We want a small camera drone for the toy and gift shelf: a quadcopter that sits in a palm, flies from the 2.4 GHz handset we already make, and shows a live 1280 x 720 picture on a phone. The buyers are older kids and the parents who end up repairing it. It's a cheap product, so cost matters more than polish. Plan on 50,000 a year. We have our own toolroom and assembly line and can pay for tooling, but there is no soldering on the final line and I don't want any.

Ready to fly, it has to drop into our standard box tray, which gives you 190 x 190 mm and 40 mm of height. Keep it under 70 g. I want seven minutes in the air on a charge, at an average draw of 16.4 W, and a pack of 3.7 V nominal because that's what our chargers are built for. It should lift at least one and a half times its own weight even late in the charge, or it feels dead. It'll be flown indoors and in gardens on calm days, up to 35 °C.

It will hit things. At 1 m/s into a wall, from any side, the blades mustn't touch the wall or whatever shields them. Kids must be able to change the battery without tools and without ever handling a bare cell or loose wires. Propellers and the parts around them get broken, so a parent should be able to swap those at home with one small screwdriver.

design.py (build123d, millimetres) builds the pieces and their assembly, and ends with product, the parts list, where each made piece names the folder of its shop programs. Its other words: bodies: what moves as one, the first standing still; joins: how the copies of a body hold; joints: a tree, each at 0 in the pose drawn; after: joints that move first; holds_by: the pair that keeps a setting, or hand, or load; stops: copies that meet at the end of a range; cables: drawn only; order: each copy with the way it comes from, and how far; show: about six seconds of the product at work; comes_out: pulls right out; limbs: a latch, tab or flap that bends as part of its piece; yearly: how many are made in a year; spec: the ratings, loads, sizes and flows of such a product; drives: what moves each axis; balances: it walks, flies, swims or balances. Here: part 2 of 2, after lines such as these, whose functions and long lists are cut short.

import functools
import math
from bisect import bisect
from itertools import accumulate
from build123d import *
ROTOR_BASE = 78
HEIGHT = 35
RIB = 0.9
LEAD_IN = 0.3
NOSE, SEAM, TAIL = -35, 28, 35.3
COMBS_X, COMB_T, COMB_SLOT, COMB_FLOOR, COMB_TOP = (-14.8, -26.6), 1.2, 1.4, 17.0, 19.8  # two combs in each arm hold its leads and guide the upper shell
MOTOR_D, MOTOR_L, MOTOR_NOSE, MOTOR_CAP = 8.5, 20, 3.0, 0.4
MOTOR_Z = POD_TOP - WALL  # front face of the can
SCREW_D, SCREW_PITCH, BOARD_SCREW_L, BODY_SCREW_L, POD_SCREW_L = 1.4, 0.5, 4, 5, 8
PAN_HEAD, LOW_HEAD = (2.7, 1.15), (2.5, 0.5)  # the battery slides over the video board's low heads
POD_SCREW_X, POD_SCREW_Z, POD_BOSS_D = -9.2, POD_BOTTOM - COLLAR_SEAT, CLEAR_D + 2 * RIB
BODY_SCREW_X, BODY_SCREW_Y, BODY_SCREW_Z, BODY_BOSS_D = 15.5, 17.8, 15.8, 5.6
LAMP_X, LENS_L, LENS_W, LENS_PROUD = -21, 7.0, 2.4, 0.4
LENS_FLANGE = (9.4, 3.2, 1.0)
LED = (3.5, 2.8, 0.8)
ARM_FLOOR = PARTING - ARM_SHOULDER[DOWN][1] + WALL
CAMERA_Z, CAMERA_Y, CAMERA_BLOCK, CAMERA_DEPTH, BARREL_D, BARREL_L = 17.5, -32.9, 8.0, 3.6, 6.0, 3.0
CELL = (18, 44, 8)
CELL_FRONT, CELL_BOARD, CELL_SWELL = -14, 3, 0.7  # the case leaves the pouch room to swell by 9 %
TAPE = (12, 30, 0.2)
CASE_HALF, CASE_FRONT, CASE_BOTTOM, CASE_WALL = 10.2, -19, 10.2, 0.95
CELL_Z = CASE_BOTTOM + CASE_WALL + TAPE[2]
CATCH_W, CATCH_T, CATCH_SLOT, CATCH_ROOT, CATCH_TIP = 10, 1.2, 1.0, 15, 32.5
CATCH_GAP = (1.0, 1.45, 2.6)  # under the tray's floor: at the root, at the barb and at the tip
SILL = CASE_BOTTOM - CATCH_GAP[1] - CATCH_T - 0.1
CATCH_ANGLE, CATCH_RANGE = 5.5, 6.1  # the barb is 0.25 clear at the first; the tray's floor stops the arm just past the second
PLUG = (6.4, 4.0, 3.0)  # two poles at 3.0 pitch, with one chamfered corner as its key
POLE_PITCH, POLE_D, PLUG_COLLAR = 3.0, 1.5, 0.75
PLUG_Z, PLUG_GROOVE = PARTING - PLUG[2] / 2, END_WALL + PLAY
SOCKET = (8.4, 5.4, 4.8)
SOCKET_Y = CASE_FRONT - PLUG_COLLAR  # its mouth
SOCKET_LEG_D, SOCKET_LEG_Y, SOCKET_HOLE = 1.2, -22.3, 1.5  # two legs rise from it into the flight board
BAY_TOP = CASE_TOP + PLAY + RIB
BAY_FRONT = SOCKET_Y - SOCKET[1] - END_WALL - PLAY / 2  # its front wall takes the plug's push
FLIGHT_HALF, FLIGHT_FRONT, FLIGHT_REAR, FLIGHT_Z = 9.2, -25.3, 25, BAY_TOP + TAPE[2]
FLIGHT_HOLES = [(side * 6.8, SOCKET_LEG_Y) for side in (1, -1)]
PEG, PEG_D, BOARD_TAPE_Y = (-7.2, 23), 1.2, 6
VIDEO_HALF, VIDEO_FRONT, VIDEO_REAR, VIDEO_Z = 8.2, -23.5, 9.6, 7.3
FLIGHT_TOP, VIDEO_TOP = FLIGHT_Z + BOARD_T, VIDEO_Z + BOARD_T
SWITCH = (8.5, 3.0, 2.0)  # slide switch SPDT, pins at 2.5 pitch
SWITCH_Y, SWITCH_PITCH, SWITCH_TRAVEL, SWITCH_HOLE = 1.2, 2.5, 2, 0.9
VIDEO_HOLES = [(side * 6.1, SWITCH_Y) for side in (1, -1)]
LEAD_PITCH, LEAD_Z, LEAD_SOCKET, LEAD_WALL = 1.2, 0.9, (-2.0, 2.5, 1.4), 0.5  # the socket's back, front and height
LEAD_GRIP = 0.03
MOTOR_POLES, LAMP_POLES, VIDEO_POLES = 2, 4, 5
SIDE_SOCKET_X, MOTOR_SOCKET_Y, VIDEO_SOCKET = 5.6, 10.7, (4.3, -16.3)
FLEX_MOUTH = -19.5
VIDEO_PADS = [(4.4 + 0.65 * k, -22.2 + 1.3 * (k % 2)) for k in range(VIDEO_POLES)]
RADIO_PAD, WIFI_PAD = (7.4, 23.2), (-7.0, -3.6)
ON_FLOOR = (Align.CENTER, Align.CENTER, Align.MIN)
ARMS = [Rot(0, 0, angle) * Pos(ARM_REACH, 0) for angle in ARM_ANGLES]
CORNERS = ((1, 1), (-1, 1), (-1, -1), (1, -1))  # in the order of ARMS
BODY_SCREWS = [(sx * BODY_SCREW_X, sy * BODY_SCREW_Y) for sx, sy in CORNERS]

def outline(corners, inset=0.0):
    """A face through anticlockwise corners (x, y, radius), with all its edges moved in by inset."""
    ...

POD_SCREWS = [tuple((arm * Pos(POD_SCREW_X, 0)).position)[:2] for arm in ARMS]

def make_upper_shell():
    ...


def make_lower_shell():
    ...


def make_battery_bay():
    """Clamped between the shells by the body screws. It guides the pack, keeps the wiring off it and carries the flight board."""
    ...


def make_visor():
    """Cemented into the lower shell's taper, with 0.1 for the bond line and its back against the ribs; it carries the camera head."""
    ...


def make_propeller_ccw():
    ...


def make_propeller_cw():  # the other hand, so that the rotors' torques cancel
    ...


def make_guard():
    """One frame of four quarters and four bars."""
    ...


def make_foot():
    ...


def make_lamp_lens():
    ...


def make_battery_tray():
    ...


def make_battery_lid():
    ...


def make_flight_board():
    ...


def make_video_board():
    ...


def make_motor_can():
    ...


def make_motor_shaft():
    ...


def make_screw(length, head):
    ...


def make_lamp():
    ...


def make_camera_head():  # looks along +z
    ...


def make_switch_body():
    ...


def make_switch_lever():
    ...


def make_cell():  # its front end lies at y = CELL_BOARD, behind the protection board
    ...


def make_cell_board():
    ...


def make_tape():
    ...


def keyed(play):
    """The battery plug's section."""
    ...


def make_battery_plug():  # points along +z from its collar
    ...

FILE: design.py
def make_battery_socket():  # runs along +z from its mouth
    with BuildPart() as socket:
        Box(SOCKET[0], SOCKET[2], SOCKET[1], align=ON_FLOOR)
        with Locations((0, 0, SOCKET[1])):  # the bay's front wall lies in the groove behind its body
            Box(PLUG[0], PLUG[2], PLUG_GROOVE, align=ON_FLOOR)
            with Locations((0, 0, PLUG_GROOVE)):
                Box(SOCKET[0], SOCKET[2], PLUG_COLLAR, align=ON_FLOOR)
        extrude(keyed(0.1), amount=PLUG[1] + 0.2, dir=(0, 0, 1), mode=Mode.SUBTRACT)
        chamfer(socket.faces().sort_by(Axis.Z)[0].inner_wires()[0].edges(), LEAD_IN)
        with Locations((0, 0, 1)), GridLocations(POLE_PITCH, 1, 2, 1):
            Cylinder(POLE_D / 2, PLUG[1], align=ON_FLOOR)
        with BuildSketch(Plane.ZX.offset(SOCKET[2] / 2)):  # legs, clipped over the board
            with Locations((SOCKET_Y - SOCKET_LEG_Y, 0)), GridLocations(1, POLE_PITCH, 1, 2):
                Circle(SOCKET_LEG_D / 2)
        extrude(amount=FLIGHT_TOP + 0.4 - PLUG_Z - SOCKET[2] / 2)
    return socket.part


def lead_plug_outline(poles, grip=0.0):
    """A lead plug in plan, with one chamfered corner as its key; the wires leave along +x."""
    back, front, half = LEAD_SOCKET[0] + LEAD_WALL, LEAD_SOCKET[1] - LEAD_WALL, (poles * LEAD_PITCH + 0.8) / 2
    return outline([(back, -half, 0), (front, -half, 0), (front, half, 0), (back + 0.6, half, 0), (back, half - 0.6, 0)], -grip / 2)


def make_lead_plug(poles):
    with BuildPart() as plug:
        with BuildSketch(Plane.XY.offset(LEAD_WALL / 2)):
            add(lead_plug_outline(poles, LEAD_GRIP))
        extrude(amount=LEAD_SOCKET[2])
        chamfer(plug.edges().group_by(Axis.Z)[0], 0.15)
    return plug.part


def make_lead_socket(poles):
    back, front, high = LEAD_SOCKET
    with BuildPart() as socket:
        with Locations(((back + front) / 2, 0)):
            Box(front - back, poles * LEAD_PITCH + 0.8 + 2 * LEAD_WALL, high, align=ON_FLOOR)
        with BuildSketch(Plane.XY.offset(LEAD_WALL / 2)):
            add(lead_plug_outline(poles))
        extrude(amount=high, mode=Mode.SUBTRACT)
        chamfer(socket.faces().sort_by(Axis.Z)[-1].inner_wires()[0].edges(), 0.2)
        with Locations((front, 0, LEAD_WALL)):
            Box(3 * LEAD_WALL, poles * LEAD_PITCH - 0.3, high, align=ON_FLOOR, mode=Mode.SUBTRACT)
    return socket.part


# ---------------------------------------------------------------- wiring

MOTOR_WIRE, THIN_WIRE = 0.7, 0.5  # 28 and 30 AWG
MOTOR_SOCKETS = [Pos(sx * SIDE_SOCKET_X, sy * MOTOR_SOCKET_Y, FLIGHT_TOP) * Rot(0, 0, 90 - 90 * sx) for sx, sy in CORNERS]
LAMP_SOCKETS = [Pos(sx * SIDE_SOCKET_X, 0, FLIGHT_TOP) * Rot(0, 0, 90 - 90 * sx) for sx in (1, -1)]
VIDEO_SOCKET_PLACE = Pos(*VIDEO_SOCKET, FLIGHT_TOP) * Rot(0, 0, -90)
ROTORS = ("rear left", "rear right", "front right", "front left")


def wire(diameter, finish, points, first, last, signs=(1, 1), body="frame"):
    """A cable through points, leaving and arriving along first and last; signs mirror it to another arm."""
    points = [Vector(p) for p in points]
    ways = [Vector(first), *((b - a).normalized() + (c - b).normalized() for a, b, c in zip(points, points[1:], points[2:])), Vector(last)]
    mirrored = lambda v: [round(v.X * signs[0], 2), round(v.Y * signs[1], 2), round(v.Z, 2)]
    return {"d": diameter, "finish": finish, "through": [[body, mirrored(p), mirrored(w.normalized())] for p, w in zip(points, ways)]}


def in_arm(*points):
    return [(ARMS[0] * Pos(*p)).position for p in points]


def up_to_plug(y):
    """Up the outside of the bay and over the flight board's edge."""
    level = FLIGHT_TOP + LEAD_Z
    return [(11.65, y, 20.55), (10.75, y, 22.15), (9.7, y, level - 0.5), (SIDE_SOCKET_X + LEAD_SOCKET[1] - LEAD_WALL, y, level)]


def motor_lead(side, finish, signs):
    rear, pair, y = MOTOR_Z - MOTOR_L + MOTOR_CAP, side * MOTOR_WIRE / 2, MOTOR_SOCKET_Y + side * LEAD_PITCH / 2
    way = in_arm((-1, 1.2 * side, rear), (-1.6, 1.0 * side, 4.95), (-3.1, 0.6 * side, 4.3), (-4.6, 0.42 * side, 4.95), (-5.2, 0.4 * side, 6.6), (-5.2, 0.4 * side, 12.5),
                 (-5.2, 0.45 * side, 14.6), (-5.7, 0.9 * side, 16), (-7.2, 1.8 * side, 16.9), (POD_SCREW_X, 2.2 * side, 17), (-11.2, 1.4 * side, 17.2), (-12.8, 0.5 * side, 17.45), (COMBS_X[0], pair, 17.7),
                 (COMBS_X[0] - 2 * RIB, pair, 17.9), (LAMP_X + 2, pair, 18.2), (LAMP_X - 2, pair, 18.2), (COMBS_X[1] + RIB, pair, 18.1), (COMBS_X[1], pair, 18.05),
                 (COMBS_X[1] - RIB, pair - 0.1, 18), (-29.2, 1.25 * pair - 1.2, 17.7), (-31.8, 1.1 * pair - 2.5, 17.5))
    return wire(MOTOR_WIRE, finish, [*way, (15.4, y + 1.6, 17.7), (13, y + 0.3, 18.7), *up_to_plug(y)], (0, 0, -1), (-1, 0, 0), signs)


def lamp_wire(side, finish, signs):
    pair, level, y = side * 0.3, ARM_FLOOR + LENS_FLANGE[2] + LED[2] / 2, LEAD_PITCH * (1 + side / 2)
    way = in_arm((LAMP_X - LED[0] / 2, 0.6 * side, level), (COMBS_X[1] + RIB, pair, level), (COMBS_X[1] - RIB / 2, pair, level), (-29, pair - 1.15, 17), (-31.8, pair - 2.5, 16.7))
    return wire(THIN_WIRE, finish, [*way, (14.8 - pair, 10.5, 16.6), (13.6 - pair, y + 3.6, 16.9), (12.7, y + 0.7, 18.5), *up_to_plug(y)], (-1, -1, 0), (-1, 0, 0), signs)


def cell_lead(side, finish):
    way = [(POLE_PITCH / 2, CELL_FRONT, PLUG_Z), (POLE_PITCH / 2, CASE_FRONT + PLUG_GROOVE + PLUG_COLLAR, PLUG_Z)]
    return wire(1.5, finish, way, (0, -1, 0), (0, -1, 0), (side, 1), "battery")


def video_lead(k, finish):
    """One of five wires side by side, from the video board's front corner round the bay's front wall to the flight board."""
    (x, y), pole_x, level = VIDEO_PADS[k], VIDEO_SOCKET[0] + LEAD_PITCH * (k - 2), FLIGHT_TOP + LEAD_Z
    ahead, plug = BAY_FRONT - 1.5, VIDEO_SOCKET[1] - LEAD_SOCKET[1] + LEAD_WALL
    way = [(x, y, VIDEO_TOP), (x, y - 0.9, 10.2), (x, -25, 11.4), (x + 0.1, ahead + 0.8, 12.6), (x + 0.2, ahead, 14.8), (x + 0.2, ahead, 21.2), (x, ahead + 0.8, level - 0.8),
           ((2 * x + pole_x) / 3, FLIGHT_FRONT + 0.5, level), (pole_x, plug - 1.5, level), (pole_x, plug, level)]
    return wire(THIN_WIRE, finish, way, (0, 0, 1), (0, 1, 0))


if __name__ == "__main__":
    upper_shell, lower_shell, visor, guard, foot, lens = make_upper_shell(), make_lower_shell(), make_visor(), make_guard(), make_foot(), make_lamp_lens()
    ccw, cw, can, shaft, lamp = make_propeller_ccw(), make_propeller_cw(), make_motor_can(), make_motor_shaft(), make_lamp()
    board_screw, body_screw, pod_screw = make_screw(BOARD_SCREW_L, LOW_HEAD), make_screw(BODY_SCREW_L, PAN_HEAD), make_screw(POD_SCREW_L, PAN_HEAD)
    motor_socket, motor_plug, lamp_socket, lamp_plug = (make(poles) for poles in (MOTOR_POLES, LAMP_POLES) for make in (make_lead_socket, make_lead_plug))
    flipped, forward = Rot(0, 180, 0), Rot(90, 0, 0)
    assembly = Compound(children=[
        Location() * lower_shell,  # Lower shell-1
        Location() * upper_shell,  # Upper shell-1
        Location() * visor,  # Visor-1
        Location() * guard,  # Guard-1
        *[arm * foot for arm in ARMS],  # Foot
        *[arm * Pos(LAMP_X, 0, ARM_FLOOR) * lens for arm in ARMS],  # Lamp lens
        *[arm * Pos(LAMP_X, 0, ARM_FLOOR + LENS_FLANGE[2]) * lamp for arm in ARMS],  # Lamp
        *[arm * Pos(0, 0, MOTOR_Z) * can for arm in ARMS],  # Motor can
        *[arm * Pos(0, 0, MOTOR_Z) * shaft for arm in ARMS],  # Motor shaft
        *[arm * Rot(0, 0, 1) * ccw for arm in ARMS[0::2]],  # Propeller CCW
        *[arm * cw for arm in ARMS[1::2]],  # Propeller CW
        Location() * make_battery_bay(),  # Battery bay-1
        Pos(0, BOARD_TAPE_Y, BAY_TOP) * make_tape(),  # Board tape-1
        Pos(0, 0, FLIGHT_Z) * make_flight_board(),  # Flight board-1
        *[place * motor_socket for place in MOTOR_SOCKETS],  # Motor socket
        *[place * motor_plug for place in MOTOR_SOCKETS],  # Motor plug
        *[place * lamp_socket for place in LAMP_SOCKETS],  # Lamp socket
        *[place * lamp_plug for place in LAMP_SOCKETS],  # Lamp plug
        VIDEO_SOCKET_PLACE * make_lead_socket(VIDEO_POLES),  # Video socket-1
        VIDEO_SOCKET_PLACE * make_lead_plug(VIDEO_POLES),  # Video plug-1
        Pos(0, 0, VIDEO_Z) * make_video_board(),  # Video board-1
        Pos(0, SWITCH_Y, VIDEO_Z) * flipped * make_switch_body(),  # Switch body-1
        Pos(0, SWITCH_Y, VIDEO_Z) * flipped * make_switch_lever(),  # Switch lever-1
        Pos(0, CAMERA_Y, CAMERA_Z) * forward * make_camera_head(),  # Camera head-1
        Pos(0, SOCKET_Y, PLUG_Z) * forward * make_battery_socket(),  # Battery socket-1
        Location() * make_battery_tray(),  # Battery tray-1
        Location() * make_battery_lid(),  # Battery lid-1
        Pos(0, SOCKET_Y, PLUG_Z) * forward * make_battery_plug(),  # Battery plug-1
        Pos(0, CELL_FRONT + CELL[1] / 2, CELL_Z - TAPE[2]) * make_tape(),  # Cell tape-1
        Pos(0, CELL_FRONT, CELL_Z) * make_cell(),  # Cell-1
        Pos(0, CELL_FRONT, CELL_Z) * make_cell_board(),  # Cell protection board-1
        *[Pos(x, y, FLIGHT_TOP) * board_screw for x, y in FLIGHT_HOLES],  # Board screw
        *[Pos(x, y, VIDEO_TOP) * board_screw for x, y in VIDEO_HOLES],  # Board screw
        *[Pos(x, y, BODY_SCREW_Z) * flipped * body_screw for x, y in BODY_SCREWS],  # Body screw
        *[Pos(x, y, POD_SCREW_Z) * flipped * pod_screw for x, y in POD_SCREWS],  # Pod screw
    ])


def copies(name, numbers=(1, 2, 3, 4)):
    return [f"{name}-{n}" for n in numbers]


ABOVE, BELOW = [0, 0, 1], [0, 0, -1]
MOTOR = "coreless motor 8.5 x 20, shaft 1, 3.7 V, 41000 rpm, 0.58 ohm"
SLIDE_SWITCH = "miniature slide switch with short pins, SPDT, 0.5 A, 2 mm travel"
POUCH_CELL = "lithium polymer pouch cell 801844, 3.7 V, 520 mAh, 30 C, with protection board and thermistor"
FOAM_TAPE = f"double-sided foam tape {TAPE[0]} x {TAPE[1]} x {TAPE[2]}"
LEADS = {"Motor": (MOTOR_POLES, 3, 4), "Lamp": (LAMP_POLES, 2, 2), "Video": (VIDEO_POLES, 2, 1)}  # poles, amperes, copies
PLUGS, SOCKETS = ([f"{lead} {half}-{n + 1}" for lead, (_, _, count) in LEADS.items() for n in range(count)] for half in ("plug", "socket"))
PROPELLERS = ["Propeller CCW-1", "Propeller CW-1", "Propeller CCW-2", "Propeller CW-2"]
SENSES = (1, -1, 1, -1)  # 1 is anticlockwise from above
LEAD_COLOURS = {1: ("white pvc", "black pvc"), -1: ("red pvc", "blue pvc")}
spin = lambda turns: {f"{rotor} rotor": sense * 360 * turns for rotor, sense in zip(ROTORS, SENSES)}

product = {
    "name": "Palm-size camera quadcopter",
    "yearly": 50000,
    "pieces": {
        "Upper shell": {"folder": "upper_shell", "material": "ABS", "finish": "white plastic"},
        "Lower shell": {"folder": "lower_shell", "material": "ABS", "finish": "white plastic"},
        "Visor": {"folder": "visor", "material": "ABS", "finish": "black plastic"},
        "Guard": {"folder": "guard", "material": "PP", "finish": "#3c3c3e plastic"},
        "Propeller CCW": {"folder": "propeller_ccw", "material": "PP", "finish": "#2c2c2e plastic"},
        "Propeller CW": {"folder": "propeller_cw", "material": "PP", "finish": "#2c2c2e plastic"},
        "Foot": {"folder": "foot", "material": "silicone", "finish": "grey rubber"},
        "Lamp lens": {"folder": "lamp_lens", "material": "PC", "finish": "clear"},
        "Battery tray": {"folder": "battery_tray", "material": "ABS", "finish": "white plastic"},
        "Battery lid": {"folder": "battery_lid", "material": "ABS", "finish": "white plastic"},
        "Battery bay": {"folder": "battery_bay", "material": "ABS", "finish": "white plastic"},
        "Flight board": {"folder": "flight_board", "material": "FR4", "finish": "green"},
        "Video board": {"folder": "video_board", "material": "FR4", "finish": "red"},
        "Motor can": {"bought": MOTOR, "material": "steel, nickel plated", "finish": "nickel", "grams": 4.9},
        "Motor shaft": {"bought": MOTOR, "material": "stainless steel", "finish": "steel", "grams": 0.14},
        "Lamp": {"bought": "LED 2835, 3 V 20 mA, on two leads", "material": "plastic", "finish": "white plastic", "grams": 0.03},
        "Camera head": {"bought": "camera module 1280 x 720, 8 x 8, fixed focus, JPEG output, with 21-way flat flex at 0.3 pitch, 2.8 V 0.12 W", "material": "plastic", "finish": "black plastic", "grams": 0.5},
        "Switch body": {"bought": SLIDE_SWITCH, "material": "zinc steel", "finish": "zinc steel", "grams": 0.24},
        "Switch lever": {"bought": SLIDE_SWITCH, "material": "pom", "finish": "black plastic", "grams": 0.04},
        "Cell": {"bought": POUCH_CELL, "material": "foil pouch, lithium polymer", "finish": "silver foil", "grams": 11.5},
        "Cell protection board": {"bought": POUCH_CELL, "material": "circuit board under polyimide tape", "finish": "yellow tape", "grams": 0.5},
        "Cell tape": {"bought": FOAM_TAPE, "material": "foam", "finish": "grey foam", "grams": 0.03},
        "Board tape": {"bought": FOAM_TAPE, "material": "foam", "finish": "grey foam", "grams": 0.03},
        "Battery plug": {"bought": "battery plug, 2 poles of 1.5 at 3.0 mm, keyed, 15 A", "material": "nylon and brass", "finish": "black plastic", "grams": 0.3},
        "Battery socket": {"bought": "battery socket for a board, right-angled, 2 poles of 1.5 at 3.0 mm, keyed, 15 A", "material": "nylon and brass", "finish": "black plastic", "grams": 0.4},
        **{f"{lead} {half}": {"bought": f"Pico-EZmate {kind}, {poles} poles at {LEAD_PITCH} mm, keyed, {amperes} A", "material": "nylon and brass", "finish": finish, "grams": 0.015 * poles}
           for lead, (poles, amperes, _) in LEADS.items() for half, kind, finish in (("socket", "board socket", "black plastic"), ("plug", "crimp plug", "white plastic"))},
        "Board screw": {"bought": f"tapping screw for plastics {SCREW_D} x {BOARD_SCREW_L}, low pan head {LOW_HEAD[0]} x {LOW_HEAD[1]} (JCIS 10-70 type 2)",
                        "material": "zinc steel", "finish": "zinc steel", "grams": 0.05,
                        "threads": [{"male": True, "d": SCREW_D, "pitch": -SCREW_PITCH, "from": [0, 0, 0], "to": [0, 0, -BOARD_SCREW_L]}]},
        "Body screw": {"bought": f"TAPPING {SCREW_D}x{BODY_SCREW_L}"},
        "Pod screw": {"bought": f"TAPPING {SCREW_D}x{POD_SCREW_L}"},
    },
    "bodies": {
        "frame": ["Lower shell-1"],
        **{rotor: [shaft, propeller] for rotor, shaft, propeller in zip(ROTORS, copies("Motor shaft"), PROPELLERS)},
        "battery": ["Battery tray-1", "Battery lid-1", "Battery plug-1", "Cell-1", "Cell protection board-1", "Cell tape-1"],
        "lever": ["Switch lever-1"],
    },
    "joins": [
        *[[can, "Lower shell-1", "press"] for can in copies("Motor can")],  # the upper shell's cap traps each can, and its ribs grip the can's head
        *[[propeller, shaft, "press"] for propeller, shaft in zip(PROPELLERS, copies("Motor shaft"))],
        *[[foot, "Lower shell-1", "snap"] for foot in copies("Foot")],
        *[[lens, "Lower shell-1", "glue"] for lens in copies("Lamp lens")],
        *[[lamp, lens, "glue"] for lamp, lens in zip(copies("Lamp"), copies("Lamp lens"))],
        ["Switch body-1", "Video board-1", "solder"],
        *[[socket, "Flight board-1", "solder"] for socket in ("Battery socket-1", *SOCKETS)],
        *[[plug, socket, "press"] for plug, socket in zip(PLUGS, SOCKETS)],
        ["Board tape-1", "Battery bay-1", "glue"],
        ["Flight board-1", "Board tape-1", "glue"],
        ["Camera head-1", "Visor-1", "glue"],
        ["Visor-1", "Lower shell-1", "glue"],
        ["Cell tape-1", "Battery tray-1", "glue"],
        ["Cell-1", "Cell tape-1", "glue"],
        ["Cell protection board-1", "Cell-1", "solder"],  # sold as one, on the cell's tabs and under tape
        ["Battery lid-1", "Battery tray-1", "weld"],  # ultrasonic, on the stepped rim; the ridge that melts away isn't drawn
    ],
    "joints": [
        *[{"name": f"{rotor} rotor", "type": "hinge", "on": "frame", "moves": rotor, "at": [sx * ROTOR_BASE / 2, sy * ROTOR_BASE / 2, MOTOR_Z], "axis": ABOVE}
          for rotor, (sx, sy) in zip(ROTORS, CORNERS)],
        {"name": "battery", "type": "slide", "on": "frame", "moves": "battery", "at": [0, SEAM, PLUG_Z], "axis": [0, 1, 0], "range": [0, 54],
         "comes_out": True, "after": {"catch": CATCH_ANGLE}, "holds_by": ["Battery tray-1", "Lower shell-1"]},
        {"name": "switch", "type": "slide", "on": "frame", "moves": "lever", "at": [0, SWITCH_Y, VIDEO_Z - SWITCH[2] / 2], "axis": [-1, 0, 0],
         "range": [0, SWITCH_TRAVEL], "holds_by": ["Switch lever-1", "Switch body-1"]},
    ],
    "limbs": [{"name": "catch", "of": "Battery tray-1", "at": [0, CATCH_ROOT, CASE_BOTTOM - CATCH_GAP[0] - CATCH_T / 2], "axis": [1, 0, 0], "range": [0, CATCH_RANGE],
               "box": [[-CATCH_W / 2 - 0.4, CATCH_ROOT + 0.5, SILL - 2], [CATCH_W / 2 + 0.4, CATCH_TIP + 0.4, CASE_BOTTOM - 0.5]]}],
    "stops": [{"joint": "battery", "at": 0, "between": ["Battery plug-1", "Battery socket-1"]}],
    # Direct drive, 0.86 mN m an ampere. Hover: 11,900 rpm, 1.2 mN m, 1.4 A, 1.3 W lost in each can, which the wash keeps about 40 K warm.
    # Full throttle with warm windings and 0.07 ohm in pack and plug: 15,100 rpm, 2.3 A and 109 g of lift at 3.7 V; 16,200 rpm, 2.6 A and 126 g on a full cell.
    # The controller reads each motor's shunt. It holds the current to 3.5 A (the peak), stops all rotors if one stays there for 0.3 s (blocked),
    # and pulses a watchdog circuit, which turns off Q1 to Q4 when the pulses stop for 0.3 s
    "drives": [{"joint": f"{rotor} rotor", "by": [can, shaft], "rated": 0.0013, "peak": 0.003, "speed": 100000, "brake": False}
               for rotor, can, shaft in zip(ROTORS, copies("Motor can"), copies("Motor shaft"))],
    "balances": True,
    # Rails
    #   VBAT   the cell, 3.7 V: plug and socket (15 A) straight into J1 of the flight board, and no further than the main switch, Q6 and Q7 side by side (35 A each)
    #   VSW    behind them; the slide switch pulls their gates down: all loads, so that the switch cuts the drives. 3.9 A in hover, 11 A at full throttle, 14.4 A with all four at their limit
    #   +2V8   U4 of the flight board, 30 mA: controller, gyro and accelerometer, barometer, radio
    #   BOOST  step-up converter U2 of the video board: 3.65 V or more from a cell pulled down as far as 2.5 V
    #   +3V3   U5 behind it, 0.25 A and 0.45 at most: WiFi processor; U3 and U4 make the camera's 2.8 and 1.2 V from it
    # Loads
    #   motors   Q1 to Q4 (5 A each) with flywheel diodes (2 A each) and shunts; sockets J2 to J5 (3 A for good, the peak only for its 0.3 s), two 28 AWG leads each
    #   lamps    Q5 and a resistor each; sockets J6 and J7, each for the two lamps of its side
    #   video    socket J8, five wires (VSW, ground, two serial lines, the switch's line) that come soldered to the video board
    #   aerials  a quarter-wave wire on each board. There are no brakes or encoders
    "cables": [
        *[motor_lead(side, colour, signs) for signs, sense in zip(CORNERS, SENSES) for side, colour in zip((1, -1), LEAD_COLOURS[sense])],
        *[lamp_wire(side, colour, signs) for signs in CORNERS for side, colour in ((1, "orange pvc"), (-1, "grey pvc"))],
        *[cell_lead(side, colour) for side, colour in ((-1, "red plastic"), (1, "black plastic"))],
        *[video_lead(k, colour) for k, colour in enumerate(("green pvc", "white pvc", "yellow pvc", "black pvc", "red pvc"))],
        wire(0.2, "amber plastic", [(0, CAMERA_Y + CAMERA_DEPTH - 0.2, CAMERA_Z - CAMERA_BLOCK / 2), (0, -28.4, 10), (0, -25, VIDEO_TOP + 0.5), (0, FLEX_MOUTH, VIDEO_TOP + 0.5)],
             (0, 0, -1), (0, 1, 0)),
        wire(0.5, "grey pvc", [(*RADIO_PAD, FLIGHT_TOP), (6.6, 21.8, 25.2), (4, 17, 26.6), (1, 8, 27.5), (0, -6, 27.6)], (0, -0.2, 1), (0, -1, 0)),
        wire(0.5, "grey pvc", [(*WIFI_PAD, VIDEO_Z), (-7, -5.4, 6.4), (-7, -16, 6.4), (-6.8, -23.5, 6.85), (-7, -28, 9), (-7, -30, 15)], (0, -0.6, -1), (0, 0, 1)),
    ],
    "order": [
        {"put": ["Lower shell-1"]},
        {"put": copies("Foot"), "from": BELOW, "travel": 10},
        {"put": copies("Lamp lens"), "from": ABOVE, "travel": 10},
        {"put": copies("Lamp"), "from": ABOVE, "travel": 10},
        {"group": "video board", "steps": [{"put": ["Video board-1"]}, {"put": ["Switch body-1", "Switch lever-1"], "from": BELOW, "travel": 10}]},
        {"put": ["@video board"], "from": ABOVE, "travel": 25},
        {"put": copies("Board screw", (3, 4)), "from": ABOVE, "travel": 20},
        {"group": "camera", "steps": [{"put": ["Visor-1"]}, {"put": ["Camera head-1"], "from": [0, 1, 0], "travel": 10}]},
        {"put": ["@camera"], "from": ABOVE, "travel": 20},  # its flex goes into the video board's socket now, which lies open from above
        *[{"put": [can, shaft], "from": ABOVE, "travel": 25} for can, shaft in zip(copies("Motor can"), copies("Motor shaft"))],  # the leads are pressed into the combs
        {"put": ["Battery bay-1"], "from": ABOVE, "travel": 15},
        {"put": ["Board tape-1"], "from": ABOVE, "travel": 10},
        {"group": "flight board", "steps": [{"put": ["Flight board-1"]}, {"put": SOCKETS, "from": ABOVE, "travel": 10}, {"put": ["Battery socket-1"], "from": BELOW, "travel": 10}]},
        {"put": ["@flight board"], "from": ABOVE, "travel": 15},
        {"put": copies("Board screw", (1, 2)), "from": ABOVE, "travel": 20},
        {"put": PLUGS, "from": ABOVE, "travel": 10},  # nothing is soldered inside the shell, and the craft can be tried before it is closed
        {"put": ["Upper shell-1"], "from": ABOVE, "travel": 25},
        {"put": copies("Body screw"), "from": BELOW, "travel": 25},
        {"put": ["Guard-1"], "from": BELOW, "travel": 35},
        {"put": copies("Pod screw"), "from": BELOW, "travel": 25},
        {"put": PROPELLERS, "from": ABOVE, "travel": 10},
        {"group": "battery pack", "steps": [{"put": ["Battery tray-1"]}, {"put": ["Cell tape-1"], "from": ABOVE, "travel": 10},
                                            {"put": ["Cell-1", "Cell protection board-1"], "from": ABOVE, "travel": 12},
                                            {"put": ["Battery plug-1"], "from": ABOVE, "travel": 10}, {"put": ["Battery lid-1"], "from": ABOVE, "travel": 10}]},
        {"put": ["@battery pack"], "from": [0, 1, 0], "travel": 56},
    ],
    "show": [
        {"move": {"switch": SWITCH_TRAVEL}, "seconds": 0.5},
        {"light": True, "seconds": 0.5},
        {"move": spin(2), "seconds": 1.5},
        {"move": spin(12), "seconds": 3.5, "steady": True},
    ],
    "spec": {"size": [175, 175, HEIGHT], "grams": 60, "volts": 3.7, "watts": 16.4, "run_hours": 0.117},
}
